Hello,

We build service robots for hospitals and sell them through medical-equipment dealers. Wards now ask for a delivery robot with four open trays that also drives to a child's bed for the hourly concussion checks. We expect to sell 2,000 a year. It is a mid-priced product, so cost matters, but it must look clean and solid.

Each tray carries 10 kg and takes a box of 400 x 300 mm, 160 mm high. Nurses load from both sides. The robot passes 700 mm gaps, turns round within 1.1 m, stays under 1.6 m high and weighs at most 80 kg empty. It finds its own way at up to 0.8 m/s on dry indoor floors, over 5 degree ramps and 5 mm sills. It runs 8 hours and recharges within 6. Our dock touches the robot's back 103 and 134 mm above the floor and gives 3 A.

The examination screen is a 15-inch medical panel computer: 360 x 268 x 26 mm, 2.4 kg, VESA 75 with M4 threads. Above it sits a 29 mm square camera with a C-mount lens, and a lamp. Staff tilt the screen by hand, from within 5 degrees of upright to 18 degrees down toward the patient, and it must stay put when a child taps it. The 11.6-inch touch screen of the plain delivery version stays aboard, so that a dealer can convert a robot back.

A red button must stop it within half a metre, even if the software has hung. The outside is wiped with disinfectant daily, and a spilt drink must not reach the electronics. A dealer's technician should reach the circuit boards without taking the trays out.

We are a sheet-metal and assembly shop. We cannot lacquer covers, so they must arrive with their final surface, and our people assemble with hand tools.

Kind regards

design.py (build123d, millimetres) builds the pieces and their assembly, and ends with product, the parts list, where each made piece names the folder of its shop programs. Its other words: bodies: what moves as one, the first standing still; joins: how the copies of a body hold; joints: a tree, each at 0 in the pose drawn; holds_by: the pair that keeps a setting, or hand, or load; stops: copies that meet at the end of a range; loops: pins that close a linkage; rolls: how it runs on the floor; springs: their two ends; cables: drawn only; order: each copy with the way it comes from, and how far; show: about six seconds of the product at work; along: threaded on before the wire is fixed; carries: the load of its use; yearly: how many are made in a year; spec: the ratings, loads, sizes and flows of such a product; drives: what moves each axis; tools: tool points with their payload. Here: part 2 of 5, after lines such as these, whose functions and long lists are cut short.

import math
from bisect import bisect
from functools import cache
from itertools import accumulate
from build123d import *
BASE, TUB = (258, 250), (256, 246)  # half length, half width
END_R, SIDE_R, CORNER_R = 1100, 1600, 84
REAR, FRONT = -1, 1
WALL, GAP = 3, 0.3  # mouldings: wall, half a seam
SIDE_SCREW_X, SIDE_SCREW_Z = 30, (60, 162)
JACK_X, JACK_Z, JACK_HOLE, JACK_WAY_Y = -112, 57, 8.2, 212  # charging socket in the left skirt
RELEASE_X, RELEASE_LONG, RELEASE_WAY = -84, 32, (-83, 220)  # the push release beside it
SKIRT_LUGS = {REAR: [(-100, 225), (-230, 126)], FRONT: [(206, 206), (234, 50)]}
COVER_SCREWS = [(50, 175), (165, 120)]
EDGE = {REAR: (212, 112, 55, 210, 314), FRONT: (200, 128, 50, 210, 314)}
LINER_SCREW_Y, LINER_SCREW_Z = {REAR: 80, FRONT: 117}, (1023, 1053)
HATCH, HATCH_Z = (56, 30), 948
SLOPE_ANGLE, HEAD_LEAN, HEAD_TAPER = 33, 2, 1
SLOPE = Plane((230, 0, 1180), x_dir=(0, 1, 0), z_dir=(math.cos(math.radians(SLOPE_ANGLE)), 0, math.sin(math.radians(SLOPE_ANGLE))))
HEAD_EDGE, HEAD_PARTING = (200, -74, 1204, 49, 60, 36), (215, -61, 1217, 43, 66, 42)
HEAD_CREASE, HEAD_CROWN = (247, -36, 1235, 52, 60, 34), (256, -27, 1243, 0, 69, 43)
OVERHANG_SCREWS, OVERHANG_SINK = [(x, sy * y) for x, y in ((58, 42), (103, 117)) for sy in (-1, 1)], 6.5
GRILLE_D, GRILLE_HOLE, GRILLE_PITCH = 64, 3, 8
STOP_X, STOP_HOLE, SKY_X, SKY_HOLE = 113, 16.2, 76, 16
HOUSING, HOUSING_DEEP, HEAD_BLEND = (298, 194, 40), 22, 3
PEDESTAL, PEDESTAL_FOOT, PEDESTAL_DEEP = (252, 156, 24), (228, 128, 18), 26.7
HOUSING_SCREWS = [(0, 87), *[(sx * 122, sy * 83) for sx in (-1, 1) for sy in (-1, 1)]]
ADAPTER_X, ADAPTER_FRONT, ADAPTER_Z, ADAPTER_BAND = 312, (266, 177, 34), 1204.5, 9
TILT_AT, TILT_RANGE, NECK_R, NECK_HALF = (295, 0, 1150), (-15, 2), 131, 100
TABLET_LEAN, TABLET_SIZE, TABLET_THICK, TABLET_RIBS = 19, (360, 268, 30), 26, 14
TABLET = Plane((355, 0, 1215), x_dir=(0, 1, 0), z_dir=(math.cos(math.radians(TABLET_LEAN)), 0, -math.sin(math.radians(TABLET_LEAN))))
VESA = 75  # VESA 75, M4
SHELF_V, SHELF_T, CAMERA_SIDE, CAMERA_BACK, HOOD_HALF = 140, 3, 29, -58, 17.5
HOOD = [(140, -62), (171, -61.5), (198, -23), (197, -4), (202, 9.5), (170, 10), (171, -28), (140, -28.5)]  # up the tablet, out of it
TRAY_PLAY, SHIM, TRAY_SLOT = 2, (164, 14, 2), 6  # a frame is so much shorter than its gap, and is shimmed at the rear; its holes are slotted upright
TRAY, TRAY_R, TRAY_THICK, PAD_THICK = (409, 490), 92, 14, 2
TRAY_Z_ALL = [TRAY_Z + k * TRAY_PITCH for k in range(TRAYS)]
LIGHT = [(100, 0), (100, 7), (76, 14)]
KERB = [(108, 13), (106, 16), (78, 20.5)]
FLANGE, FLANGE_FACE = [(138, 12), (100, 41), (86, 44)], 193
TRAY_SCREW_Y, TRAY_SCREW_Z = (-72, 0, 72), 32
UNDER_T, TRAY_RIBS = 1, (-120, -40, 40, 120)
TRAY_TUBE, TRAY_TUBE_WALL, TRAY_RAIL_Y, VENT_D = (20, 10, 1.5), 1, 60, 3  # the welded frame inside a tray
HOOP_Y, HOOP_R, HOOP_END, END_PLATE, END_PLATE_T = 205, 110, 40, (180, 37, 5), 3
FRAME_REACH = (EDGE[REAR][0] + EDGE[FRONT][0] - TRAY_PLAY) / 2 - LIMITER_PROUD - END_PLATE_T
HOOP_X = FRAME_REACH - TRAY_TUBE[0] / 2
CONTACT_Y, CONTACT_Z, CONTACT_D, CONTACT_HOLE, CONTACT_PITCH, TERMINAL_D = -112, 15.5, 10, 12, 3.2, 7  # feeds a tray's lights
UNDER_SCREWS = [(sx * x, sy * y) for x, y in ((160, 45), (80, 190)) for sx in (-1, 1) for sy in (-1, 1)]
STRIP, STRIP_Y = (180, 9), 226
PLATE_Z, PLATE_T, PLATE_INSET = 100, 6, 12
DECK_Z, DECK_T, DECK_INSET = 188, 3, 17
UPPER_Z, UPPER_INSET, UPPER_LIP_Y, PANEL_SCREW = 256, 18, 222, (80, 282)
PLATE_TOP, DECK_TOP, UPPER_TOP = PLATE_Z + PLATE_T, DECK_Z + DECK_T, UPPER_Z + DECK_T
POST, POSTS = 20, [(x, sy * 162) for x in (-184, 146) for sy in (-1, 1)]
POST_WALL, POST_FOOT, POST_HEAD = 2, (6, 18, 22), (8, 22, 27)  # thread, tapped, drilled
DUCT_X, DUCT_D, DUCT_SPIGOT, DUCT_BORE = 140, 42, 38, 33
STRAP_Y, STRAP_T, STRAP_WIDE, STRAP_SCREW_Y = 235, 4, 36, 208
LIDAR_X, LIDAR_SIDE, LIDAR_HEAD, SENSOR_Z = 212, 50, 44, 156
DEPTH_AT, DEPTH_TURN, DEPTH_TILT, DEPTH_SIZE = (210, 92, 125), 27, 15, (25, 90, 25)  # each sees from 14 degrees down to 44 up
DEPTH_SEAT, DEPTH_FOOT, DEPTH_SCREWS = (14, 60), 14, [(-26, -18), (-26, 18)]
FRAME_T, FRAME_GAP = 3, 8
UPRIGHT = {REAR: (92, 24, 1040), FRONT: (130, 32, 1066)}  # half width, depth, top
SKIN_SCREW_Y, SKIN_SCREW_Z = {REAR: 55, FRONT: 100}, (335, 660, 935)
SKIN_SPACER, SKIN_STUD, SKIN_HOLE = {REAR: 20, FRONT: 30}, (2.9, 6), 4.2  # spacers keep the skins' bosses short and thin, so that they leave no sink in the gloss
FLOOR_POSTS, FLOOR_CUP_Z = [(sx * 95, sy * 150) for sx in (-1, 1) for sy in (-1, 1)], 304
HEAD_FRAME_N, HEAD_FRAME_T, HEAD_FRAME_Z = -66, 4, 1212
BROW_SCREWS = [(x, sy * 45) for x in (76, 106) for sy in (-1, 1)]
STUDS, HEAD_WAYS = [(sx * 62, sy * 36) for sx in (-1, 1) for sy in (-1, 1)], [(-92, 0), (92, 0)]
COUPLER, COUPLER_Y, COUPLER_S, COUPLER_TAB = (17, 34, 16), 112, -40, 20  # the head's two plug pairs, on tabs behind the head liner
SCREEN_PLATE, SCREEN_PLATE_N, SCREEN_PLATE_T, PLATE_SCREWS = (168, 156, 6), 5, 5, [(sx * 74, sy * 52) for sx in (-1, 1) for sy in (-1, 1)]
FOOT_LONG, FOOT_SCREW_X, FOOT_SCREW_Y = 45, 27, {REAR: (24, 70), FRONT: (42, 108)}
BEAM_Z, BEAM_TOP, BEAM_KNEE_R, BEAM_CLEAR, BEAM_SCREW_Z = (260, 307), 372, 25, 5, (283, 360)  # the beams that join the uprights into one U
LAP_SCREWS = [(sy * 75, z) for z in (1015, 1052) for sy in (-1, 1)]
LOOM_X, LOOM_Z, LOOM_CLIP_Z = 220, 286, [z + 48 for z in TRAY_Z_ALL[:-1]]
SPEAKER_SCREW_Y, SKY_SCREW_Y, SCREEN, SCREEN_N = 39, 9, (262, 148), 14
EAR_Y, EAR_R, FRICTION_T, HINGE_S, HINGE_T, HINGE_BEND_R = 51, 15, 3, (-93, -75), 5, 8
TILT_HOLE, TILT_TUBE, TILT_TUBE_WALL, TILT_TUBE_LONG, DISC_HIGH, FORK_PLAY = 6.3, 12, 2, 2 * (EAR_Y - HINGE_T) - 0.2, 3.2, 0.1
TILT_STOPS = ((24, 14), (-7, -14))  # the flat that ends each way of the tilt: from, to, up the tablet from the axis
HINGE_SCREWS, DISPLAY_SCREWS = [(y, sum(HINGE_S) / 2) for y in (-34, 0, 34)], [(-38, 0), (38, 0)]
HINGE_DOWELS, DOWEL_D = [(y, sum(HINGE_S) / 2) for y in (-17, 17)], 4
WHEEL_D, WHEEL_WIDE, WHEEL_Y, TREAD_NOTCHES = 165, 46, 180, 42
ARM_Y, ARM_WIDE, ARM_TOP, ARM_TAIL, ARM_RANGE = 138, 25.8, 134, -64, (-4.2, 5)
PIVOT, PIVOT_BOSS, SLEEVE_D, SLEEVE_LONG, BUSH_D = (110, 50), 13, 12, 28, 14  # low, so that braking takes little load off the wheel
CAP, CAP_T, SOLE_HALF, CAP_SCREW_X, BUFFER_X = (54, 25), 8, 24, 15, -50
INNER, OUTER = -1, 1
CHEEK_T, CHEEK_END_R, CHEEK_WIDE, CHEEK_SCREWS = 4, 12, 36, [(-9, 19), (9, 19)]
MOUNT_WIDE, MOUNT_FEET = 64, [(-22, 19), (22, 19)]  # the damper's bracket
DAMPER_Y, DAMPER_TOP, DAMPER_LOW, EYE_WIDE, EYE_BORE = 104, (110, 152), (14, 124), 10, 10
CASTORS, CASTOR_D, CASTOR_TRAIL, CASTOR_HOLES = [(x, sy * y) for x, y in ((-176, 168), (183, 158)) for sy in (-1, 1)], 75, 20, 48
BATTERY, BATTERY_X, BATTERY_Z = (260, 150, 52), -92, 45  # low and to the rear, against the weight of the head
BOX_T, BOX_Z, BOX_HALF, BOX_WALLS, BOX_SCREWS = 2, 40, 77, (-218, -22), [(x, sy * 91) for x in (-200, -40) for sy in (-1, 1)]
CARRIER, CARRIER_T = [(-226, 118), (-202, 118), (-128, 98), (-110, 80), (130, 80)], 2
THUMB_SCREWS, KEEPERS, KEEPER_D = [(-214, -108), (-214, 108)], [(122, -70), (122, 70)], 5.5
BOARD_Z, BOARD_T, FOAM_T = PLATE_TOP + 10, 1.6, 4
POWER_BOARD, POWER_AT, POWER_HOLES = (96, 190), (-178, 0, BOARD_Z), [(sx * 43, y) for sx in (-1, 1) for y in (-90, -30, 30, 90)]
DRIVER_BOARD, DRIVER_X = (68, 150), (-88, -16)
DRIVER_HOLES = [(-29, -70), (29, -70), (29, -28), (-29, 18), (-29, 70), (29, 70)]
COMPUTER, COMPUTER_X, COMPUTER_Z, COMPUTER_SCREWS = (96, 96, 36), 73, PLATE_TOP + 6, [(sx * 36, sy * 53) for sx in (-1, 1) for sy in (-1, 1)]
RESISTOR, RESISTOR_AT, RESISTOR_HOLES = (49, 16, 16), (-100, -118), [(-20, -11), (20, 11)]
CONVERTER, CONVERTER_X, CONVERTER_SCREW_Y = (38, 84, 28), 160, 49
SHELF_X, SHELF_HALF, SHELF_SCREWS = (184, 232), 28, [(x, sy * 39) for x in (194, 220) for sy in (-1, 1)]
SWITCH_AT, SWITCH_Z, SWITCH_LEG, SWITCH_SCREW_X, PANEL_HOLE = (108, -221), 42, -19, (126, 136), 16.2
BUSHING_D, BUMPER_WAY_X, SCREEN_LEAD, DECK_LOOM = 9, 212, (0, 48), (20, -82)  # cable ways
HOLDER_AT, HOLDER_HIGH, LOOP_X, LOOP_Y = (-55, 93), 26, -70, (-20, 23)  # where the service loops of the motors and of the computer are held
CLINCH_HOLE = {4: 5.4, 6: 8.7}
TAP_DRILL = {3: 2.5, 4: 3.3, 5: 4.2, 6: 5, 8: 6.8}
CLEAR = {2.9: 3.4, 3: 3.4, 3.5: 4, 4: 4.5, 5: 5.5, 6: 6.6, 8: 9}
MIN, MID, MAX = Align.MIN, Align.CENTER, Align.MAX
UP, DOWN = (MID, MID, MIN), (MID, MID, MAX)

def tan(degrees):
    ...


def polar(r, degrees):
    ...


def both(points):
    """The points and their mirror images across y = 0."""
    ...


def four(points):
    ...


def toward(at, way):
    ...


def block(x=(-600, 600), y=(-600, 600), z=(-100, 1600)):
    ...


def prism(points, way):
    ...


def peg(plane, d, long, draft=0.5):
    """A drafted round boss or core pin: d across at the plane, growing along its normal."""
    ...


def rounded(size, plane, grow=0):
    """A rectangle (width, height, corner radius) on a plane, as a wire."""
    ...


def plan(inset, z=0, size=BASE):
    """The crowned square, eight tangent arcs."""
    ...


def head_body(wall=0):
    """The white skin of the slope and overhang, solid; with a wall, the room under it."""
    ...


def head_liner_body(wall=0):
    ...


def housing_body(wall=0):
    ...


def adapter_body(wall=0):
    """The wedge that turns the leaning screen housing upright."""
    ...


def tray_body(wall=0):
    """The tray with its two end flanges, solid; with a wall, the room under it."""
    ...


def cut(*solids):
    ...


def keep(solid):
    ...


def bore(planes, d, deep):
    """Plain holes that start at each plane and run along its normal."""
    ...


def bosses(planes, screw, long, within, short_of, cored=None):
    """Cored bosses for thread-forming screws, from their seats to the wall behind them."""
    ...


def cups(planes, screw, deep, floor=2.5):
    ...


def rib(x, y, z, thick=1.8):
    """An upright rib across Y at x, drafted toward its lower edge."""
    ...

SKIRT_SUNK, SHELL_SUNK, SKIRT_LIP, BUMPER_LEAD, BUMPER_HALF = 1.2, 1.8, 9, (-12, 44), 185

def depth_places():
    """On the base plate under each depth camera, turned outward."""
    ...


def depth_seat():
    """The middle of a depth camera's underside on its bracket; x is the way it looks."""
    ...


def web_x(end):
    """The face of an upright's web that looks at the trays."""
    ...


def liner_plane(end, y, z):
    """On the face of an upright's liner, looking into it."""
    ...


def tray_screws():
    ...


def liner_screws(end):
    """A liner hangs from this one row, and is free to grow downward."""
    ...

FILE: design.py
def on_slope(y, s, level, way=1):
    return Plane(SLOPE.from_local_coords((y, s, level)), x_dir=(0, 1, 0), z_dir=SLOPE.z_dir * way)


def head_ways(long=20):
    """Holes under the screen's pedestal for its studs and leads"""
    return [peg(toward(on_slope(y, s, HEAD_CROWN[1] - WALL / 2 - y * y / 2 / END_R).origin, (1, 0, 0)).offset(-10), 16, long, 0) for y, s in STUDS + HEAD_WAYS]


def overhang_cups():
    """On the underside of the overhang, looking into it."""
    return [Plane((x, y, HEAD_EDGE[2])) for x, y in OVERHANG_SCREWS]


def make_head_skin():
    with BuildPart() as skin:
        add(head_body())
        cut(head_body(WALL))
        top = HEAD_CROWN[2] - WALL
        bosses([Plane((x, y, HEAD_FRAME_Z + HEAD_FRAME_T)) for x, y in BROW_SCREWS], 3.5, top - HEAD_FRAME_Z - HEAD_FRAME_T, block(), block(z=(0, top - 1.2)))
        for plane in overhang_cups():
            long = top - plane.origin.Y ** 2 / 2 / END_R - HEAD_EDGE[2] - WALL
            bosses([plane.offset(WALL)], 2.9, long + 1, block(), block(), long)
        bore([Plane((STOP_X, 0, top - 3))], STOP_HOLE, 10)
        bore([Plane((SKY_X, 0, top - 3))], SKY_HOLE, 10)  # ceiling camera
        cut(*head_ways())
    return skin.part


def grille():
    rows = [(GRILLE_PITCH * (i + j % 2 / 2), GRILLE_PITCH * j * math.sqrt(0.75)) for i in range(-5, 6) for j in range(-5, 6)]
    return [p for p in rows if math.hypot(*p) < GRILLE_D / 2]


def head_cups():
    """The liner's screws: two on the slope, two above the seam."""
    return ([on_slope(sy * LINER_SCREW_Y[FRONT], 0, HEAD_EDGE[1]) for sy in (-1, 1)], [liner_plane(FRONT, sy * LINER_SCREW_Y[FRONT], LINER_SCREW_Z[1]) for sy in (-1, 1)])


def skew_cup(plane, d, back, front):
    """A recess that opens downward, the way the liner leaves its mould"""
    drop = (back - front) * tan(SLOPE_ANGLE + 3)
    floor, mouth = (Plane(plane.offset(deep).origin - Vector(0, 0, dz / 2), x_dir=(0, 0, 1), z_dir=plane.z_dir) for deep, dz in ((back, 0.2), (front, drop)))
    return Solid.make_loft([rounded((d + 0.2, d + 0.1, d / 2), floor), rounded((d + drop + 0.4, d + 0.5, d / 2 + 0.2), mouth)], ruled=True)


def head_liner_moulding():
    with BuildPart() as liner:
        add(head_liner_body())
        cut(head_liner_body(WALL))
        on_the_slope, above_seam = head_cups()
        cups(on_the_slope, 4, FRAME_GAP)
        for plane in above_seam:
            add(skew_cup(plane, 12.2, FRAME_GAP, 1))
            cut(skew_cup(plane, 8.6, FRAME_GAP - 2.5, -2))
            cut(Solid.extrude(Face(rounded((4.5, 6.2, 2.2), Plane(plane.offset(FRAME_GAP - 3.25).origin - Vector(0, 0, 2 * tan(SLOPE_ANGLE)), x_dir=(0, 1, 0), z_dir=plane.z_dir))), SLOPE.z_dir * 5))
        bore([on_slope(y, s, HEAD_EDGE[1] - 1) for y, s in grille()], GRILLE_HOLE, WALL + 2)
    return liner.part


def make_head_liner():
    """The screw holes under the overhang lie across the way that it leaves its mould, and are drilled afterwards."""
    with BuildPart() as liner:
        add(head_liner_moulding())
        cut(*[Solid.make_cone(OVERHANG_SINK / 2 + 1, 0, OVERHANG_SINK / 2 + 1, plane.offset(-1)) for plane in overhang_cups()])
        bore(overhang_cups(), CLEAR[2.9], WALL + 1)
    return liner.part


# ======== Trays ========
def mirrored(half):
    return half + [(-u, v) for u, v in half[::-1]]


def pad_outline(clear):
    with BuildSketch() as outline:
        RectangleRounded(TRAY[0] - 2 * (WALL + clear), TRAY[1] - 2 * (WALL + clear), TRAY_R - WALL - clear)
        for turn in (0, 180):
            with Locations(Rot(0, 0, turn)):
                Polygon(*[(x, y) for y, x in mirrored([(FLANGE[0][0] + 12 + clear, FLANGE_FACE + 11), (FLANGE[0][0] + clear, FLANGE_FACE - 0.5 - clear)])], align=None, mode=Mode.SUBTRACT)
                Polygon(*mirrored([(KERB[0][0] + 12 + clear, 246), (KERB[0][0] + clear, TRAY[1] / 2 - 5 - clear)])[::-1], align=None, mode=Mode.SUBTRACT)
    return outline.sketch


def end_notch(grow=0):
    """The opening in a tray's end for the plate of its frame, as (y, z)."""
    return mirrored([(END_PLATE[0] / 2 + 2 + grow, -1), (END_PLATE[0] / 2 + 1 + grow, UNDER_T + END_PLATE[1] + grow), (FLANGE[2][0], FLANGE[2][1] - WALL - 0.2 + grow)])


def terminal_plane():
    """On the front end of a tray, looking out."""
    return toward((round(TRAY[0] / 2 - CONTACT_Z * tan(1), 1), CONTACT_Y, CONTACT_Z), (1, 0, 0))


def terminal_seat():
    return peg(terminal_plane().offset(-0.8), TERMINAL_D + 2.2, 30, 0) + peg(terminal_plane().offset(-4), TERMINAL_D - 0.05, 5, 0)


def hoop_inside(x):
    """Where the inner side of a hoop lies at that x."""
    r, past = HOOP_R - TRAY_TUBE[0] / 2, max(abs(x) - HOOP_X + HOOP_R, 0)
    return HOOP_Y - HOOP_R + math.sqrt(r * r - past * past)


def make_tray():
    edge, under = TRAY[1] / 2, TRAY_THICK - WALL
    with BuildPart() as tray:
        add(tray_body())
        cut(tray_body(WALL))
        with BuildSketch(Plane.XY.offset(TRAY_THICK)):
            add(pad_outline(0))
        extrude(amount=PAD_THICK + 1, mode=Mode.SUBTRACT)
        for sy in (-1, 1):
            add(prism([(x, sy * 230, z) for x, z in mirrored(KERB)], (0, sy * 20, 0)) & prism([(-150, sy * y, z) for y, z in ((edge - 4.6, 15), (edge - 4.3, 22), (edge - 0.6, 22), (edge - 0.4, 15))], (300, 0, 0)))
            cut(prism([(x, sy * (edge - WALL - 0.6), z) for x, z in mirrored([(LIGHT[0][0] + 0.4, -1), (LIGHT[1][0] + 0.2, LIGHT[1][1] + 0.2), (LIGHT[2][0], LIGHT[2][1] + 0.2)])], (0, sy * 6, 0)))
            add([rib(x, (sy * (TRAY_RAIL_Y + TRAY_TUBE[0] / 2 + 0.4), sy * (hoop_inside(abs(x) + 1) - 0.4)), (UNDER_T, under + 0.5)) for x in TRAY_RIBS])  # ribs from rail to hoop
            add(rib(0, (-STRIP[0] / 2, STRIP[0] / 2), (UNDER_T, under + 0.5)).rotate(Axis.Z, 90).moved(Pos(0, sy * (STRIP_Y - 0.9))))  # carries the light strip
        for end in (REAR, FRONT):
            cut(prism([(end * (TRAY[0] / 2 - WALL - 1.2), y, z) for y, z in end_notch()], (end * 8, 0, 0)))
            cut(prism([(end * (TRAY[0] / 2 - x), -200, z) for x, z in ((-5, 22), (1, 22), (1 + 30 * tan(1), 52), (-5, 52))], (0, 400, 0)))  # passes the liner's sleeves
            bore([toward((end * (FLANGE_FACE - 2), y, TRAY_SCREW_Z), (end, 0, 0)) for y in TRAY_SCREW_Y], 8.5, 7)
        cut(terminal_seat())
        bosses([Plane((x, y, UNDER_T)) for x, y in UNDER_SCREWS], 2.9, under + 0.5 - UNDER_T, block(), block(z=(0, under + 0.3)))
    return tray.part


def make_tray_pad():
    with BuildPart() as pad:
        with BuildSketch():
            add(pad_outline(0.5))
        extrude(amount=PAD_THICK)
    return pad.part


def make_tray_light():
    with BuildPart() as light:
        with BuildSketch():
            Polygon(*mirrored(LIGHT), align=None)
        extrude(amount=WALL)
    return light.part


def make_tray_underside():
    with BuildPart() as sheet:
        with BuildSketch():
            RectangleRounded(TRAY[0] - 2 * WALL - 2, TRAY[1] - 2 * WALL - 2, TRAY_R - WALL - 1)
            with Locations(*UNDER_SCREWS):
                Circle(CLEAR[2.9] / 2, mode=Mode.SUBTRACT)
        extrude(amount=UNDER_T)
    return sheet.part


def tray_tube(plane):
    """The section of the frame's tube, lying flat."""
    wide, high, r = TRAY_TUBE
    with BuildSketch(plane) as section:
        RectangleRounded(wide, high, r)
        RectangleRounded(wide - 2 * TRAY_TUBE_WALL, high - 2 * TRAY_TUBE_WALL, r - TRAY_TUBE_WALL, mode=Mode.SUBTRACT)
    return section.sketch


def make_tray_hoop():
    """Carries one side of a tray"""
    with BuildPart() as hoop:
        with BuildLine() as path:
            FilletPolyline((HOOP_X, HOOP_END), (HOOP_X, HOOP_Y), (-HOOP_X, HOOP_Y), (-HOOP_X, HOOP_END), radius=HOOP_R)
        sweep(tray_tube(Plane((HOOP_X, HOOP_END, 0), x_dir=(1, 0, 0), z_dir=(0, 1, 0))), path.line)
    return hoop.part


RAIL_HALF = FRAME_REACH - TRAY_TUBE[0]
RAIL_VENTS = [(sx * (RAIL_HALF - 12), 0, -TRAY_TUBE[1] / 2) for sx in (-1, 1)]


def make_tray_rail():
    """Runs between the legs of a hoop"""
    with BuildPart() as rail:
        extrude(tray_tube(Plane.YZ), amount=RAIL_HALF, both=True)
        bore([Plane(at) for at in RAIL_VENTS], VENT_D, TRAY_TUBE_WALL)
    return rail.part


def make_tray_end_plate():
    """Joins the two hoops, and takes a tray's three screws"""
    with BuildPart() as plate:
        with BuildSketch():
            RectangleRounded(*END_PLATE, align=(MID, MIN))
            with Locations(*[(y, TRAY_SCREW_Z - UNDER_T) for y in TRAY_SCREW_Y]):
                SlotOverall(TRAY_SLOT, CLEAR[4], rotation=90, mode=Mode.SUBTRACT)
        extrude(amount=END_PLATE_T)
    return plate.part


def make_tray_shim():
    """Drops over the three rear screws before they are tightened. It is picked from 1, 1.5, 2, 2.5 and 3 mm to fill the gap, and is drawn at the middle size"""
    with BuildPart() as shim:
        with BuildSketch():
            RectangleRounded(*SHIM)
            with Locations(*[(y, -SHIM[1] / 2) for y in TRAY_SCREW_Y]):
                SlotCenterToCenter(SHIM[1], CLEAR[4], rotation=90, mode=Mode.SUBTRACT)
        extrude(amount=TRAY_PLAY)
    return shim.part


# ======== Screen housing and medical head ========
def housing_cups():
    return [Plane((y, s, 0)) for y, s in HOUSING_SCREWS]


def make_screen_housing():
    floor = WALL - PEDESTAL_DEEP
    with BuildPart() as housing:
        add(housing_body())
        cut(housing_body(WALL))
        cups(housing_cups(), 2.9, HOUSING_DEEP, WALL)
        bosses([toward((y, s, SCREEN_PLATE_N), (0, 0, -1)) for y, s in PLATE_SCREWS], 3.5, SCREEN_PLATE_N - floor + 1, block(), block(z=(floor, 50)))
        bore([Plane((y, s, floor - WALL - 1)) for y, s in STUDS + HEAD_WAYS], 15, WALL + 2)
        bore([Plane((y, s, 0)) for y, s in HINGE_SCREWS], 10.5, WALL)  # the hinge's screws go in from behind
    return housing.part


def pivot_way():
    """The hole in the left side through which a key resets the tilt bolt"""
    return peg(toward((TILT_AT[0], 120, TILT_AT[2]), (0, 1, 0)), 16.5, 90, 0)


def make_adapter():
    with BuildPart() as adapter:
        add(adapter_body())
        fillet(adapter.faces().sort_by(Axis.X)[-1].edges(), HEAD_BLEND)
        add(adapter_body(-0.7) & peg(SLOPE.offset(HOUSING_DEEP), 500, ADAPTER_BAND, 0))
        cut(adapter_body(WALL))
        seats = [on_slope(y, s, HOUSING_DEEP) for y, s in HOUSING_SCREWS]
        bosses(seats, 2.9, 70, adapter_body(WALL / 2), adapter_body(WALL - 0.3), 16)
        opening = Plane((ADAPTER_X, 0, TILT_AT[2] + NECK_R + 7 - NECK_OPENING / 2), x_dir=(0, 1, 0), z_dir=(1, 0, 0))
        cut(Solid.extrude(Face(rounded((2 * NECK_HALF + 2, NECK_OPENING, 6), opening)), SLOPE.z_dir * -3.7))
        cut(pivot_way())
    return adapter.part


TILT_V, TILT_N = (round(v, 1) for v in tuple(TABLET.to_local_coords(Vector(TILT_AT)))[1:])
ACROSS = Plane((0, 0, 0), x_dir=(0, 1, 0), z_dir=(1, 0, 0))  # in the tablet's frame: up the tablet, out of it
SOCKET_V = (20, -58)
NECK_BACK, NECK_FOOT, NECK_NOTCH_V, NECK_OPENING, CAMERA_LEADS = 16, -98, 4, 167, [(-9, -52), (9, -38)]
NECK_DRAW = Vector(0, *polar(1, 90 - NECK_BACK - 1))  # the way the neck leaves its core


def neck_body(wall=0):
    """A drum about the tilt axis, cut off at the tablet's back; with a wall, the room inside it."""
    half, foot = NECK_HALF - wall, Vector(0, TILT_V, TILT_N)
    with BuildPart() as drum:
        add(peg(toward((-110, TILT_V, TILT_N), (1, 0, 0)), 2 * (NECK_R - wall), 220, 0))
        keep(prism([foot + Vector(sx * (half - k * tan(0.6)), -200, 0).rotate(Axis.X, -NECK_BACK - 1) + NECK_DRAW * k for sx, k in ((-1, -20), (1, -20), (1, 90), (-1, 90))], Vector(0, 400, 0).rotate(Axis.X, -NECK_BACK - 1)))
        fillet(drum.edges().filter_by(GeomType.ELLIPSE), 6 - wall)
        keep(block(z=(-100, -wall)))
    return drum.part


def neck_rim():
    return [(NECK_FOOT, TILT_N + 14), (TILT_V, TILT_N), (TILT_V + 200, TILT_N - 200 * tan(NECK_BACK))]


def neck_ways():
    """Side holes: on the right for the tablet's lead, on the left for the tilt bolt."""
    return [peg(toward((sx * 90, v, n), (sx, 0, 0)), d, 60, 0) for sx, v, n, d in ((-1, NECK_NOTCH_V, -12, 9), (1, TILT_V, TILT_N, 24))]


def make_neck():
    """A sector about the tilt axis that slides into the adapter."""
    with BuildPart() as neck:
        add(neck_body())
        cut(neck_body(WALL))
        keep(prism([(-120, v, n) for v, n in [(NECK_FOOT, 1), *neck_rim(), (TILT_V + 200, 1)]], (240, 0, 0)))
        cut(*neck_ways())
        bore([toward((y, v - 1.5, -6.5), NECK_DRAW) for y, v in four([(VESA / 2, VESA / 2)])], 5.5, 9)
        cut(*[Solid.extrude(Face(rounded((44, 24, 4), Plane((0, v - 1, -4)))), NECK_DRAW * 6) for v in SOCKET_V])  # the tablet's sockets
        cut(*[Solid.extrude(Face(rounded((7, 24, 3), Plane((y, 55, -17)))), NECK_DRAW * 20) for y, _ in CAMERA_LEADS])  # the camera's leads
    return neck.part


MOUNT_SCREWS, CAMERA_SCREWS = [(sy * 8, v) for v in (102, 122) for sy in (-1, 1)], [(8, -52), (-8, -36)]
LENS_V, BRACKET_HALF, BRACKET_FOOT = SHELF_V + CAMERA_SIDE / 2, 20, 94


def make_camera_bracket():
    """A shelf with a foot on the tablet's back and an open strut on each side."""
    t, half, under = SHELF_T, BRACKET_HALF - 2 * SHELF_T, SHELF_V - 2 * SHELF_T
    back, front = CAMERA_BACK - 3, -2 * t - 2
    with BuildPart() as bracket:
        add(block((-half, half), (SHELF_V - t, SHELF_V), (back, -2 * t)))
        flange(edge_of((0, SHELF_V, -2 * t), (0, 0, 1), (0, -1, 0)), 2 * half, t, 90, under - BRACKET_FOOT, 3)
        for sx in (-1, 1):
            fold(edge_of((sx * half, SHELF_V, (back + front) / 2), (sx, 0, 0), (0, -1, 0)), front - back, t)
            with BuildSketch(ACROSS.offset(sx * BRACKET_HALF - t * (sx > 0))):
                Polygon((under, back), (under, front), (BRACKET_FOOT, front), (BRACKET_FOOT, front - 3), (under - 5, back), align=None)
                with BuildSketch(mode=Mode.SUBTRACT):
                    Polygon((under - 5, back + 10), (under - 5, front - 4), (BRACKET_FOOT + 8, front - 4), align=None)
                    fillet(vertices(), 1.5)
            extrude(amount=t)
        bore([Plane((y, v, -t)) for y, v in MOUNT_SCREWS], CLEAR[3], t)
        bore([toward((y, SHELF_V - t, n), (0, 1, 0)) for y, n in CAMERA_SCREWS], CLEAR[3], t)
        bore([toward((y, SHELF_V - t, n), (0, 1, 0)) for y, n in CAMERA_LEADS], 8, t)
    return bracket.part


HOOD_SCREW, HOOD_SEAT, LAMP_V = (LENS_V + 5, -46), HOOD_HALF - 1, 184


def hood_body(wall=0):
    """The hood over camera and lamp, solid; with a wall, the room under it."""
    outline = HOOD
    if wall:
        (v0, back), (v1, _), (v2, knee), (v3, valley), (v4, front) = HOOD[:5]
        outline = [(v0 - 2, back + wall), (v1 - 0.5 * wall, back + wall + 0.4), (v2 - wall, knee + 0.3 * wall), (v3 - wall, valley), (v4 - 1.4 * wall, front - wall), (v0 - 2, front - wall + 0.6)]
    sides = prism([(x, v, -70) for x, v in mirrored([(HOOD_HALF + 0.3 - wall, 130), (HOOD_HALF - 0.5 - wall, 210)])], (0, 0, 90))
    return prism([(-20, v, n) for v, n in outline], (40, 0, 0)) & sides


def hood_ways():
    """Sunk screw holes at both sides, and a hole for the lamp's lead"""
    seats = [toward((sx * HOOD_SEAT, *HOOD_SCREW), (sx, 0, 0)) for sx in (-1, 1)]
    return [peg(seat, 14, 40, 1) + peg(seat.offset(-4), CLEAR[3], 5, 0) for seat in seats] + [peg(Plane((0, LAMP_V, 3)), 6, 50, 0)]


def make_camera_hood():
    with BuildPart() as hood:
        add(hood_body())
        cut(hood_body(2.8))
        cut(*hood_ways())
    return hood.part


def make_tablet():
    w, h, r = TABLET_SIZE
    with BuildPart() as tablet:
        with BuildSketch():
            RectangleRounded(w, h, r)
        extrude(amount=TABLET_THICK)
        fillet(tablet.edges().group_by(Axis.Z)[0], 6)
        chamfer(tablet.edges().group_by(Axis.Z)[-1], 1.5)
        with BuildSketch():  # cooling ribs
            for k in range(TABLET_RIBS):
                RectangleRounded(w - 20 - 11 * k, h - 20 - 11 * k, 28)
                RectangleRounded(w - 25 - 11 * k, h - 25 - 11 * k, 25.5, mode=Mode.SUBTRACT)
            with Locations((0, 112)):
                Rectangle(46, 46, mode=Mode.SUBTRACT)
            with Locations(*TABLET_SCREWS):
                Circle(5, mode=Mode.SUBTRACT)
            with Locations(*TABLET_PORTS):
                Rectangle(24, 24, mode=Mode.SUBTRACT)
        extrude(amount=1.2, mode=Mode.SUBTRACT)
        with BuildSketch(Plane.XY.offset(TABLET_THICK)):
            Rectangle(*DISPLAY)
        extrude(amount=-1.5, mode=Mode.SUBTRACT)
        with BuildSketch(ACROSS.offset(-w / 2)):  # card slot and reset hole
            with Locations((6, 12)):
                SlotOverall(38, 3.5)
            with Locations((-22, 12)):
                Circle(2)
        extrude(amount=5, mode=Mode.SUBTRACT)
        cut(*[block((y - 6, y + 6), (v - 2.5, v + 2.5), (-1, 8)) for y, v in TABLET_PORTS])
        bore([Plane((y, v, 0)) for y, v in four([(VESA / 2, VESA / 2)])], 4, 9)
        bore([Plane((y, v, 0)) for y, v in MOUNT_SCREWS + TABLET_SCREWS], 3, 8)
    return tablet.part


TABLET_SCREWS, TABLET_PORTS, DISPLAY = four([(147, 120)]), [(-154, -32), (-161, -70)], (308, 232)


# ======== Sheet metal, all ========
def fold(plane, wide, t, angle=90, radius=None):
    """Bends the sheet at a plane whose x leaves its edge and whose z goes through it; the inner radius is one thickness unless given. Gives the plane after the bend."""
    radius = radius or t
    axis = Axis(plane.from_local_coords((0, 0, t + radius if angle > 0 else -radius)), plane.y_dir * -math.copysign(1, angle))
    add(Solid.revolve(Face(Wire.make_polygon([plane.from_local_coords((0, y, z)) for y, z in ((-wide / 2, 0), (wide / 2, 0), (wide / 2, t), (-wide / 2, t))])), abs(angle), axis))
    return Plane(axis.position + (plane.origin - axis.position).rotate(axis, abs(angle)), x_dir=plane.x_dir.rotate(axis, abs(angle)), z_dir=plane.z_dir.rotate(axis, abs(angle)))


def flange(plane, wide, t, angle, long, corner=0):
    """A bend and the flat after it. Gives the plane at the flat's far edge."""
    start = fold(plane, wide, t, angle)
    face = Face(Wire.make_polygon([(0, -wide / 2), (long, -wide / 2), (long, wide / 2), (0, wide / 2)]))
    if corner:
        face = face.fillet_2d(corner, face.vertices().group_by(Axis.X)[-1])
    add(Solid.extrude(start * face, start.z_dir * t))
    return Plane(start.from_local_coords((long, 0, 0)), x_dir=start.x_dir, z_dir=start.z_dir)


def edge_of(at, way, up=(0, 0, 1)):
    return Plane(at, x_dir=way, z_dir=up)


def holes(spots, d):
    with Locations(*spots):
        Circle(d / 2, mode=Mode.SUBTRACT)


def cheek_places(out):
    """At the inner or the outer end of each pivot sleeve, on top of the base plate; a foot points along its own y."""
    return [Location((PIVOT[0], sy * (ARM_Y + out * SLEEVE_LONG / 2), PLATE_TOP), 0 if sy * out > 0 else 180) for sy in (-1, 1)]


def pivot_cheeks():
    """They hang under the base plate."""
    return [place * Pos(0, 0, -PLATE_T) * Rot(0, 180, 0) for out in (INNER, OUTER) for place in cheek_places(out)]


def spots_of(places, spots):
    return [(place * Pos(*spot)).position for place in places for spot in spots]


def flat(points):
    return [(p.X, p.Y) for p in points]


CASTOR_SCREWS = [(x + dx, y + dy) for x, y in CASTORS for dx, dy in four([(CASTOR_HOLES / 2, CASTOR_HOLES / 2)])]
POWER_SCREWS = [(POWER_AT[0] + x, y) for x, y in POWER_HOLES]
SWITCH_SCREWS = [(x, SWITCH_AT[1]) for x in SWITCH_SCREW_X]
CHEEK_FEET, DAMPER_FEET = flat(spots_of(pivot_cheeks(), CHEEK_SCREWS)), flat(spots_of(cheek_places(INNER), MOUNT_FEET))
DEPTH_FEET, RESISTOR_SCREWS = flat(spots_of(depth_places(), DEPTH_SCREWS)), flat(spots_of([Pos(*RESISTOR_AT)], RESISTOR_HOLES))
PLATE_WAYS = [SWITCH_AT, (JACK_X, JACK_WAY_Y), RELEASE_WAY, (BUMPER_WAY_X, BUMPER_LEAD[0])]
STRAP_SCREWS = both([(SIDE_SCREW_X + dx, STRAP_SCREW_Y) for dx in (-10, 10)])
LUG_SCREWS = both(SKIRT_LUGS[REAR]) + both(SKIRT_LUGS[FRONT])
STANDOFF_HOLE, POST_SINK = 4.2, 13.5

def make_base_plate():
    with BuildPart() as plate:
        with BuildSketch():
            add(Face(plan(PLATE_INSET)))
            with Locations((69, 0)):
                RectangleRounded(90, 120, 10, mode=Mode.SUBTRACT)
            for sy in (-1, 1):
                with Locations((0, sy * WHEEL_Y)):
                    RectangleRounded(WHEEL_D + 15, WHEEL_WIDE + 10, 4, mode=Mode.SUBTRACT)
                with Locations((44, sy * ARM_Y)):
                    RectangleRounded(164, 34, 4, mode=Mode.SUBTRACT)
                with Locations((-4, sy * 109)):
                    RectangleRounded(28, 50, 6, mode=Mode.SUBTRACT)
                with Locations((SIDE_SCREW_X, sy * (STRAP_Y + 4))):
                    RectangleRounded(STRAP_WIDE + 8, 20, 3, mode=Mode.SUBTRACT)
            with Locations((-246, 0)):
                RectangleRounded(40, 56, 3, mode=Mode.SUBTRACT)  # for the bars' screws and the battery's lead
            holes(PLATE_WAYS, BUSHING_D)
            holes(POSTS, CLEAR[6])
            holes(CASTOR_SCREWS + CHEEK_FEET + DAMPER_FEET, 6)
            holes(BOX_SCREWS, 5)
            holes(SHELF_SCREWS + DEPTH_FEET + SWITCH_SCREWS + THUMB_SCREWS + KEEPERS + both([(CONVERTER_X, CONVERTER_SCREW_Y), HOLDER_AT]), 4)
            holes(LUG_SCREWS, CLEAR[4])
            holes(RESISTOR_SCREWS, 3)
        extrude(amount=PLATE_T)
        cut(*[Solid.make_cone(POST_SINK / 2, 0, POST_SINK / 2, Plane((x, y, 0))) for x, y in POSTS])
    return plate.part


def make_battery_tray():
    """Clamps the battery under the base plate between two foam pads."""
    t, half, long, middle = BOX_T, BOX_HALF - BOX_T, BOX_WALLS[1] - BOX_WALLS[0], sum(BOX_WALLS) / 2
    with BuildPart() as tray:
        with BuildSketch(Plane((BATTERY_X, 0, BOX_Z))):
            Rectangle(BATTERY[0], 2 * half)
            Rectangle(BATTERY[0] + 6, 70)
        extrude(amount=t)
        for way in (-1, 1):
            wall = flange(edge_of((middle, way * half, BOX_Z), (0, way, 0)), long, t, 90, PLATE_Z - BOX_Z - 4 * t)
            flange(wall, long, t, -90, 20, 4)
            flange(edge_of((BATTERY_X + way * (BATTERY[0] / 2 + 3), 0, BOX_Z), (way, 0, 0)), 70, t, 90, 26, 4)
        bore([Plane((x, y, PLATE_Z - t)) for x, y in BOX_SCREWS], CLEAR[5], t)
    return tray.part


def driver_places():
    """Each has its motor's sockets on its motor's side."""
    return [Location((x, 0, BOARD_Z), turn) for x, turn in zip(DRIVER_X, (0, 180))]


DRIVER_SCREWS, COMPUTER_FEET = flat(spots_of(driver_places(), DRIVER_HOLES)), [(COMPUTER_X + x, y) for x, y in COMPUTER_SCREWS]


def make_board_carrier():
    """Slides out to the rear with all the boards: two forks under shoulder screws in front, two thumb screws behind."""
    with BuildPart() as carrier:
        with BuildSketch():
            Polygon(*[(x, -y) for x, y in CARRIER], *CARRIER[::-1], align=None)
            fillet(vertices(), 4)
            with Locations(*[(CARRIER[-1][0], y) for _, y in KEEPERS]):
                SlotCenterToCenter(2 * (CARRIER[-1][0] - KEEPERS[0][0]), KEEPER_D + 0.5, mode=Mode.SUBTRACT)
            chamfer([v for v in vertices().group_by(Axis.X)[-1] if abs(abs(v.Y) - KEEPERS[1][1]) < KEEPER_D], 1.5)
            holes(THUMB_SCREWS, CLEAR[4])
            holes(POWER_SCREWS + DRIVER_SCREWS + COMPUTER_FEET, STANDOFF_HOLE)
        extrude(amount=CARRIER_T)
    return carrier.part


def make_battery_pad():
    with BuildPart() as pad:
        with BuildSketch():
            RectangleRounded(220, 84, 6)
        extrude(amount=FOAM_T)
    return pad.part


def make_cheek(wide, high, screws):
    """A plate with a foot, that holds a bolt so high off the base plate."""
    t = CHEEK_T
    with BuildPart() as cheek:
        with BuildSketch(Plane.XZ):
            with Locations((0, 2 * t)):
                Rectangle(wide, t, align=(MID, MIN))
            with BuildLine():
                edge = Polyline((CHEEK_END_R, high), (wide / 2, 3 * t), (-wide / 2, 3 * t), (-CHEEK_END_R, high))
                ThreePointArc(edge @ 1, (0, high + CHEEK_END_R), edge @ 0)
            make_face()
            holes([(0, high)], CLEAR[6])
        extrude(amount=-t)
        flange(edge_of((0, 0, 2 * t), (0, 0, -1), (0, 1, 0)), wide, t, 90, 21, 4)
        bore([Plane((x, y, 0)) for x, y in screws], CLEAR[6], t)
    return cheek.part


def make_pivot_cheek():
    return make_cheek(CHEEK_WIDE, PLATE_Z - PIVOT[1], CHEEK_SCREWS)


def make_damper_bracket():
    """Its foot has two more holes, for the tips of the inner cheek's screws."""
    return make_cheek(MOUNT_WIDE, DAMPER_TOP[1] - PLATE_TOP, MOUNT_FEET + CHEEK_SCREWS)


def make_axle_cap():
    with BuildPart() as cap:
        with BuildSketch():
            RectangleRounded(*CAP, 3)
            holes([(-CAP_SCREW_X, 0), (CAP_SCREW_X, 0)], CLEAR[8])
        extrude(amount=CAP_T)
    return cap.part


def make_sensor_deck():
    """A closed roof over the boards."""
    with BuildPart() as deck:
        with BuildSketch():
            add(Face(plan(DECK_INSET)))
            with Locations((LIDAR_X + 10, 0)):
                RectangleRounded(LIDAR_SIDE + 24, LIDAR_SIDE + 4, 2, mode=Mode.SUBTRACT)
            holes([(DUCT_X, 0)], DUCT_SPIGOT + 0.4)
            holes(POSTS, CLEAR[8])
            holes(four(COVER_SCREWS), CLINCH_HOLE[4])
            holes(STRAP_SCREWS, CLEAR[4])
            holes(both([(BUFFER_X, ARM_Y)]), CLINCH_HOLE[6])
        extrude(amount=DECK_T)
    return deck.part


def make_side_strap():
    t, low = STRAP_T, SIDE_SCREW_Z[0] - 10 - DECK_Z
    with BuildPart() as strap:
        with BuildSketch(Plane.XZ):
            with Locations((0, -2 * t)):
                Rectangle(STRAP_WIDE, -low - 2 * t, align=(MID, MAX))
            fillet(vertices().group_by(Axis.Y)[0], 4)
            holes([(0, z - DECK_Z) for z in SIDE_SCREW_Z], 4)
        extrude(amount=t)
        flange(edge_of((0, 0, -2 * t), (0, 0, 1), (0, -1, 0)), STRAP_WIDE, t, 90, 29, 4)
        bore([Plane((x, STRAP_SCREW_Y - STRAP_Y, -t)) for x in (-10, 10)], 4, t)
    return strap.part


LIDAR_HOLES, DEPTH_HOLES = [(-14, -18), (14, 18)], [(0, -22.5), (0, 22.5)]


def lidar_screws():
    return flat(spots_of([Pos(LIDAR_X, 0)], LIDAR_HOLES))


def make_depth_bracket():
    """A seat that tilts the camera upward, with a foot behind it."""
    t, seat, (back, wide) = BOX_T, depth_seat(), DEPTH_SEAT
    with BuildPart() as bracket:
        with BuildSketch(seat):
            with Locations((-back, 0)):
                Rectangle(back + DEPTH_SIZE[0] / 2, wide, align=(MIN, MID))
            fillet(vertices().group_by(Axis.X)[-1], 3)
            holes(DEPTH_HOLES, CLEAR[3])
        extrude(amount=-t)
        edge = edge_of(seat.from_local_coords((-back, 0, 0)), -seat.x_dir, -seat.z_dir)
        wall = flange(edge, wide, t, 90 - DEPTH_TILT, edge.origin.Z - 2 * t * seat.z_dir.Z - 2 * t)
        flange(wall, wide, t, -90, DEPTH_FOOT, 3)
        bore([Plane((x, y, 0)) for x, y in DEPTH_SCREWS], CLEAR[4], t)
    return bracket.part


def make_sensor_shelf():
    t, long, x = BOX_T, SHELF_X[1] - SHELF_X[0], sum(SHELF_X) / 2
    with BuildPart() as shelf:
        add(block(SHELF_X, (2 * t - SHELF_HALF, SHELF_HALF - 2 * t), (SENSOR_Z - t, SENSOR_Z)))
        for sy in (-1, 1):
            leg = flange(edge_of((x, sy * (SHELF_HALF - 2 * t), SENSOR_Z), (0, sy, 0), (0, 0, -1)), long, t, 90, SENSOR_Z - PLATE_TOP - 4 * t)
            flange(leg, long, t, -90, 15, 3)
        bore([Plane((x, y, SENSOR_Z - t)) for x, y in lidar_screws()], CLEAR[3], t)
        bore([Plane((x, y, PLATE_TOP)) for x, y in SHELF_SCREWS], CLEAR[4], t)
    return shelf.part


def make_switch_bracket():
    t, wide, leg, drop = BOX_T, 22, SWITCH_LEG, SWITCH_Z - PLATE_Z
    with BuildPart() as bracket:
        add(block((leg, leg + t), (-wide / 2, wide / 2), (drop + 2 * t, -2 * t)))
        flange(edge_of((leg, 0, -2 * t), (0, 0, 1), (1, 0, 0)), wide, t, 90, 48, 3)
        flange(edge_of((leg, 0, drop + 2 * t), (0, 0, -1), (1, 0, 0)), wide, t, 90, 28, 8)
        bore([Plane((0, 0, drop))], PANEL_HOLE, t)
        bore([Plane((0, 0, -t))], BUSHING_D + 2, t)
        bore([Plane((x - SWITCH_AT[0], 0, -t)) for x in SWITCH_SCREW_X], CLEAR[4], t)
    return bracket.part


def foot_screws(end):
    return both([(end * (web_x(end) - FOOT_SCREW_X), y) for y in FOOT_SCREW_Y[end]])


def make_upper_deck():
    t, lip = DECK_T, PANEL_SCREW[0] + 30
    with BuildPart() as deck:
        with BuildSketch():
            add(Face(plan(UPPER_INSET, 0, TUB)))
            for sy in (-1, 1):
                with Locations((0, sy * (UPPER_LIP_Y - 2 * t + 20))):
                    Rectangle(2 * lip + 1, 40, mode=Mode.SUBTRACT)
                with Locations((-lip - 2, sy * (UPPER_LIP_Y + 8)), (lip + 2, sy * (UPPER_LIP_Y + 8))):
                    SlotOverall(40, 4, rotation=90, mode=Mode.SUBTRACT)
            holes([(DUCT_X, 0)], DUCT_SPIGOT + 0.4)
            holes(POSTS, CLEAR[8])
            holes(foot_screws(REAR) + foot_screws(FRONT), CLINCH_HOLE[6])
            holes(FLOOR_POSTS, CLINCH_HOLE[4])
        extrude(amount=t)
        for sy in (-1, 1):
            flange(edge_of((0, sy * (UPPER_LIP_Y - 2 * t), 0), (0, sy, 0)), 2 * lip, t, 90, 29, 4)
            bore([toward((sx * PANEL_SCREW[0], sy * (UPPER_LIP_Y - t), PANEL_SCREW[1] - UPPER_Z), (0, sy, 0)) for sx in (-1, 1)], CLEAR[4], t)
    return deck.part


def web_screws(end):
    """Of trays and liners."""
    return tray_screws() + liner_screws(end) + [(sy * LINER_SCREW_Y[end], LINER_SCREW_Z[1]) for sy in (-1, 1) if end == FRONT]


def beam_screws(end):
    """In the middle of an upright's side flange, as (x, z)."""
    return [(end * (web_x(end) + FRAME_T + UPRIGHT[end][1] / 2), z) for z in BEAM_SCREW_Z]


def make_upright(end):
    """A channel with its web toward the trays; its own x points out of the robot."""
    (half, deep, top), t, low = UPRIGHT[end], FRAME_T, UPPER_TOP + 2 * FRAME_T
    with BuildPart() as upright:
        with BuildSketch(Plane.YZ):
            with Locations((0, low)):
                Rectangle(2 * (half - 2 * t), top - low, align=(MID, MIN))
            for z in TRAY_Z_ALL[:-1]:
                with Locations(*[(y, z + 118) for y in ((-45, 45) if end == FRONT else (0,))]):
                    RectangleRounded(64, 116, 15, mode=Mode.SUBTRACT)
            holes(web_screws(end), CLINCH_HOLE[4])
            holes([(sy * SKIN_SCREW_Y[end], z) for z in SKIN_SCREW_Z for sy in (-1, 1)], SKIN_HOLE)
            if end == FRONT:
                holes([(CONTACT_Y, z + CONTACT_Z) for z in TRAY_Z_ALL], BUSHING_D)
                holes(LAP_SCREWS, CLEAR[6])
                holes([(0, HATCH_Z)], 3)
                with Locations((-17, HATCH_Z), (17, HATCH_Z)):
                    RectangleRounded(14, 20, 3, mode=Mode.SUBTRACT)
                with Locations((0, LOOM_Z + 2)):
                    RectangleRounded(76, 24, 8, mode=Mode.SUBTRACT)
        extrude(amount=t)
        for sy in (-1, 1):
            flange(edge_of((0, sy * (half - 2 * t), (low + 8 + top) / 2), (0, sy, 0), (1, 0, 0)), top - low - 8, t, 90, deep - 2 * t, 4)
            bore([toward((abs(x) - web_x(end), sy * half, z), (0, -sy, 0)) for x, z in beam_screws(end)], CLINCH_HOLE[6], t)
        flange(edge_of((0, 0, low), (0, 0, -1), (1, 0, 0)), 2 * (half - 2 * t), t, -90, FOOT_LONG - t, 5)
        bore([Plane((-FOOT_SCREW_X, y, UPPER_TOP)) for _, y in foot_screws(end)], CLEAR[6], t)
    return upright.part


def make_rear_upright():
    return make_upright(REAR)


def make_front_upright():
    return make_upright(FRONT)


BEAM_BENDS = {end: (end * (web_x(end) + 2 * FRAME_T), UPRIGHT[end][0]) for end in (REAR, FRONT)}  # where a beam turns on to each upright's flange


def beam_plane(side):
    """The inner face of a tub beam between its bends, from the rear bend; x runs forward, y is up."""
    rear, front = (Vector(x, side * y) for x, y in BEAM_BENDS.values())
    way = (front - rear).normalized()
    return Plane(rear, x_dir=way, z_dir=way.cross(Vector(0, 0, 1)))


def make_tub_beam(side):
    """Runs under the floor liner, and rises at each end on to the side flange of an upright."""
    t, (low, high), plane = FRAME_T, BEAM_Z, beam_plane(-1)
    long, angle = math.dist(*BEAM_BENDS.values()), plane.x_dir.get_angle(Vector(1, 0, 0))
    short = {REAR: 2 * t * tan(angle / 2), FRONT: t * tan(angle / 2)}
    legs = {end: (end * (EDGE[end][0] + BEAM_CLEAR) - plane.origin.X) / plane.x_dir.X for end in (REAR, FRONT)}
    with BuildPart() as beam:
        with BuildSketch(plane):
            with Locations((short[REAR], low)):
                Rectangle(long - sum(short.values()), BEAM_TOP - low, align=(MIN, MIN))
            with Locations((legs[REAR], high)):
                RectangleRounded(legs[FRONT] - legs[REAR], 200, BEAM_KNEE_R, align=(MIN, MIN), mode=Mode.SUBTRACT)
        extrude(amount=t)
        for end, along in ((REAR, short[REAR]), (FRONT, long - short[FRONT])):
            start = fold(edge_of(plane.from_local_coords((along, (low + BEAM_TOP) / 2, 0)), plane.x_dir * end, plane.z_dir), BEAM_TOP - low, t, -end * angle).origin
            tip = end * (web_x(end) + UPRIGHT[end][1])
            with BuildSketch(Plane.XZ.offset(UPRIGHT[end][0])):
                Polygon(*[(start.X, low), (tip, low + 14), (tip, BEAM_TOP), (start.X, BEAM_TOP)][::end], align=None)
                fillet(vertices().group_by(Axis.X)[-(end > 0)], 4)
                holes(beam_screws(end), CLEAR[6])
            extrude(amount=t)
        if side > 0:
            mirror(about=Plane.XZ, mode=Mode.REPLACE)
    return beam.part


def make_right_tub_beam():
    return make_tub_beam(-1)


def make_left_tub_beam():
    return make_tub_beam(1)


def make_head_frame():
    t, x, wide = HEAD_FRAME_T, web_x(FRONT) + FRAME_T, 200
    on = SLOPE.from_local_coords((0, 0, HEAD_FRAME_N))
    knee = on.Z - (x - on.X) / tan(SLOPE_ANGLE)
    short, shorter = t * tan(SLOPE_ANGLE / 2), t * tan(45 - SLOPE_ANGLE / 2)
    with BuildPart() as frame:
        add(block((x, x + t), (-wide / 2, wide / 2), (LAP_SCREWS[0][1] - 12, knee - short)))
        brow = flange(edge_of((x + t, 0, knee - short), (0, 0, 1), (-1, 0, 0)), wide, t, SLOPE_ANGLE, (HEAD_FRAME_Z - knee) / SLOPE.y_dir.Z - short - shorter)
        flange(brow, 116, t, 90 - SLOPE_ANGLE, 66, 8)
        with BuildSketch(on_slope(0, 0, HEAD_FRAME_N)):
            RectangleRounded(2 * LINER_SCREW_Y[FRONT] + 14, 24, 7)
            with Locations((0, COUPLER_S)):
                RectangleRounded(2 * COUPLER_Y + COUPLER[0] + 1, COUPLER_TAB, 4)
        extrude(amount=t)
        bore([on_slope(0, 0, HEAD_FRAME_N)], GRILLE_D - 6, t)
        bore([on_slope(y, s, HEAD_FRAME_N) for y, s in STUDS], CLEAR[6], t)
        bore([on_slope(sy * LINER_SCREW_Y[FRONT], 0, HEAD_FRAME_N) for sy in (-1, 1)], 4, t)
        bore([on_slope(sy * SPEAKER_SCREW_Y, 0, HEAD_FRAME_N) for sy in (-1, 1)], 3, t)
        bore([toward((x, y, z), (1, 0, 0)) for y, z in LAP_SCREWS], CLINCH_HOLE[6], t)
        bore([Plane((px, y, HEAD_FRAME_Z)) for px, y in BROW_SCREWS], CLEAR[4], t)
        bore([Plane((SKY_X, sy * SKY_SCREW_Y, HEAD_FRAME_Z)) for sy in (-1, 1)], CLEAR[3], t)
    return frame.part


def make_screen_plate():
    with BuildPart() as plate:
        with BuildSketch():
            with Locations((0, HINGE_S[0])):
                RectangleRounded(*SCREEN_PLATE, align=(MID, MIN))
            holes(STUDS, CLEAR[6])
            holes(PLATE_SCREWS, CLEAR[4])
            holes(DISPLAY_SCREWS, CLEAR[3])
            holes(HINGE_SCREWS, CLEAR[5])
            holes(HINGE_DOWELS, DOWEL_D + 0.2)
            holes([SCREEN_LEAD], BUSHING_D)
        extrude(amount=SCREEN_PLATE_T)
    return plate.part


HINGE_N, TILT_OUT = SCREEN_PLATE_N + SCREEN_PLATE_T, EAR_Y + FRICTION_T + FORK_PLAY + FRAME_T


def stop_flat(tilt, rises):
    """Where the tilt bracket's back lies at that tilt, in the frame of the slope."""
    points = [TABLET.from_local_coords((0, TILT_V + v, -WALL - FRAME_T)) - Vector(TILT_AT) for v in rises]
    return [tuple(SLOPE.to_local_coords(p.rotate(Axis.Y, tilt) + Vector(TILT_AT)))[1:] for p in points]


def make_hinge_bracket():
    """In the frame of the slope; each ear has a flat for either end of the tilt."""
    t, (s0, s1), (_, s, n) = HINGE_T, HINGE_S, SLOPE.to_local_coords(Vector(TILT_AT))
    half, root = EAR_Y - t - HINGE_BEND_R, HINGE_N + t + HINGE_BEND_R
    stops = [p for tilt, rises in zip(TILT_RANGE, TILT_STOPS) for p in stop_flat(tilt, rises)]
    with BuildPart() as bracket:
        add(block((-half, half), HINGE_S, (HINGE_N, HINGE_N + t)))
        for sy in (-1, 1):
            fold(edge_of((sy * half, (s0 + s1) / 2, HINGE_N), (sy, 0, 0)), s1 - s0, t, radius=HINGE_BEND_R)
            with BuildSketch(ACROSS.offset(sy * EAR_Y - t * (sy > 0))):
                Polygon((s0, root), (s1, root), (s1, n - EAR_R + 1), (s, n - EAR_R + 1), (s + EAR_R - 1, n + 2), *stops, (s0, root + 9), align=None)
                with Locations((s, n)):
                    Circle(EAR_R)
                holes([(s, n)], TILT_HOLE)
            extrude(amount=t)
        bore([Plane((y, at, HINGE_N)) for y, at in HINGE_SCREWS], 5, t)
        bore([Plane((y, at, HINGE_N)) for y, at in HINGE_DOWELS], DOWEL_D, t)
    return bracket.part


def make_tilt_bracket():
    """In the frame of the tablet; the right ear takes the bolt's nut."""
    t, outer, low, high = FRAME_T, TILT_OUT, TILT_V - EAR_R, TILT_V + 34
    root = -WALL - 2 * t
    with BuildPart() as bracket:
        with BuildSketch(Plane.XY.offset(-WALL)):
            Polygon(*mirrored([(outer - 2 * t, low), (outer - 2 * t, VESA / 2 + 4.5)]), align=None)
            with Locations(*[(0, v) for v in SOCKET_V]):
                RectangleRounded(44, 24, 4, mode=Mode.SUBTRACT)
            holes(four([(VESA / 2, VESA / 2)]), CLEAR[4])
        extrude(amount=-t)
        for sy, hole in ((-1, CLINCH_HOLE[6]), (1, TILT_HOLE)):
            fold(edge_of((sy * (outer - 2 * t), (low + high) / 2, -WALL), (sy, 0, 0), (0, 0, -1)), high - low, t)
            with BuildSketch(ACROSS.offset(sy * outer - t * (sy > 0))):
                Polygon((low, root), (low, TILT_N), (TILT_V + 12, TILT_N - 10), (high, root - 6), (high, root), align=None)
                with Locations((TILT_V, TILT_N)):
                    Circle(EAR_R)
                holes([(TILT_V, TILT_N)], hole)
            extrude(amount=t)
    return bracket.part


def lathe(outline):
    """Revolves an outline of (diameter, z) about Z."""
    add(Solid.revolve(Face(Wire.make_polygon([(d / 2, 0, z) for d, z in outline])), 360, Axis.Z))


def stepped(steps, bore_d, c=0.5):
    """The outline of a shaft of (diameter, from, to) steps, chamfered at both ends."""
    rim = [point for d, a, b in steps for point in ((d, a), (d, b))]
    (d0, z0), (d1, z1) = rim[0], rim[-1]
    return [(bore_d, z0), (d0 - 2 * c, z0), (d0, z0 + c), *rim[1:-1], (d1, z1 - c), (d1 - 2 * c, z1), (bore_d, z1)]


def blind(plane, d, deep, drilled, point=118):
    """A tapped hole with its drilled end."""
    drill = TAP_DRILL[d]
    cut(peg(plane, d, deep, 0), peg(plane, drill, drilled, 0), Solid.make_cone(drill / 2, 0, drill / 2 / tan(point / 2), plane.offset(drilled)))


def make_lower_post():
    long = DECK_Z - PLATE_TOP
    with BuildPart() as post:
        Box(POST, POST, long, align=UP)
        blind(Plane.XY, *POST_FOOT)
        blind(toward((0, 0, long), (0, 0, -1)), *POST_HEAD)
    return post.part


def make_upper_post():
    with BuildPart() as post:
        with BuildSketch():
            RectangleRounded(POST, POST, POST_WALL + 1)
            RectangleRounded(POST - 2 * POST_WALL, POST - 2 * POST_WALL, 1, mode=Mode.SUBTRACT)
        extrude(amount=UPPER_Z - DECK_TOP)
    return post.part


def make_tilt_tube():
    """Keeps the hinge bracket's ears apart against the bolt."""
    with BuildPart() as tube:
        with BuildSketch():
            Circle(TILT_TUBE / 2)
            Circle(TILT_TUBE / 2 - TILT_TUBE_WALL, mode=Mode.SUBTRACT)
        extrude(amount=TILT_TUBE_LONG)
    return tube.part


JOURNAL = EYE_WIDE + 0.4
TURNED = {  # steps, bore
    "pivot sleeve": ([(SLEEVE_D - 0.05, 0, SLEEVE_LONG)], CLEAR[6]),
    "upper sleeve": ([(16, 0, (rise := ARM_Y - SLEEVE_LONG / 2 - CHEEK_T - DAMPER_Y - JOURNAL / 2)), (EYE_BORE - 0.05, rise, rise + JOURNAL)], CLEAR[6]),
    "lower sleeve": ([(16, 0, (rise := ARM_Y - ARM_WIDE / 2 - DAMPER_Y - JOURNAL / 2)), (EYE_BORE - 0.05, rise, rise + JOURNAL)], CLEAR[6]),
    "duct": ([(DUCT_SPIGOT, -DECK_T, 0), (DUCT_D, 0, (rise := UPPER_Z - DECK_TOP)), (DUCT_SPIGOT, rise, rise + DECK_T)], DUCT_BORE),
    "stud": ([(14, 0, SCREEN_PLATE_N - HEAD_FRAME_N - HEAD_FRAME_T)], 0)}


def make_turned(name):
    with BuildPart() as piece:
        lathe(stepped(*TURNED[name]))
    return piece.part


def make_pivot_sleeve():
    return make_turned("pivot sleeve")


def make_upper_sleeve():
    return make_turned("upper sleeve")


def make_lower_sleeve():
    return make_turned("lower sleeve")


def make_cable_duct():
    return make_turned("duct")


STUD_TAP, STUD_DRILL = 15, 19


def make_stud():
    with BuildPart() as stud:
        lathe(stepped(*TURNED["stud"]))
        for plane in (Plane.XY, toward((0, 0, TURNED["stud"][0][0][2]), (0, 0, -1))):
            blind(plane, 6, STUD_TAP, STUD_DRILL, 140)
    return stud.part


AXLE_DRILL = 53
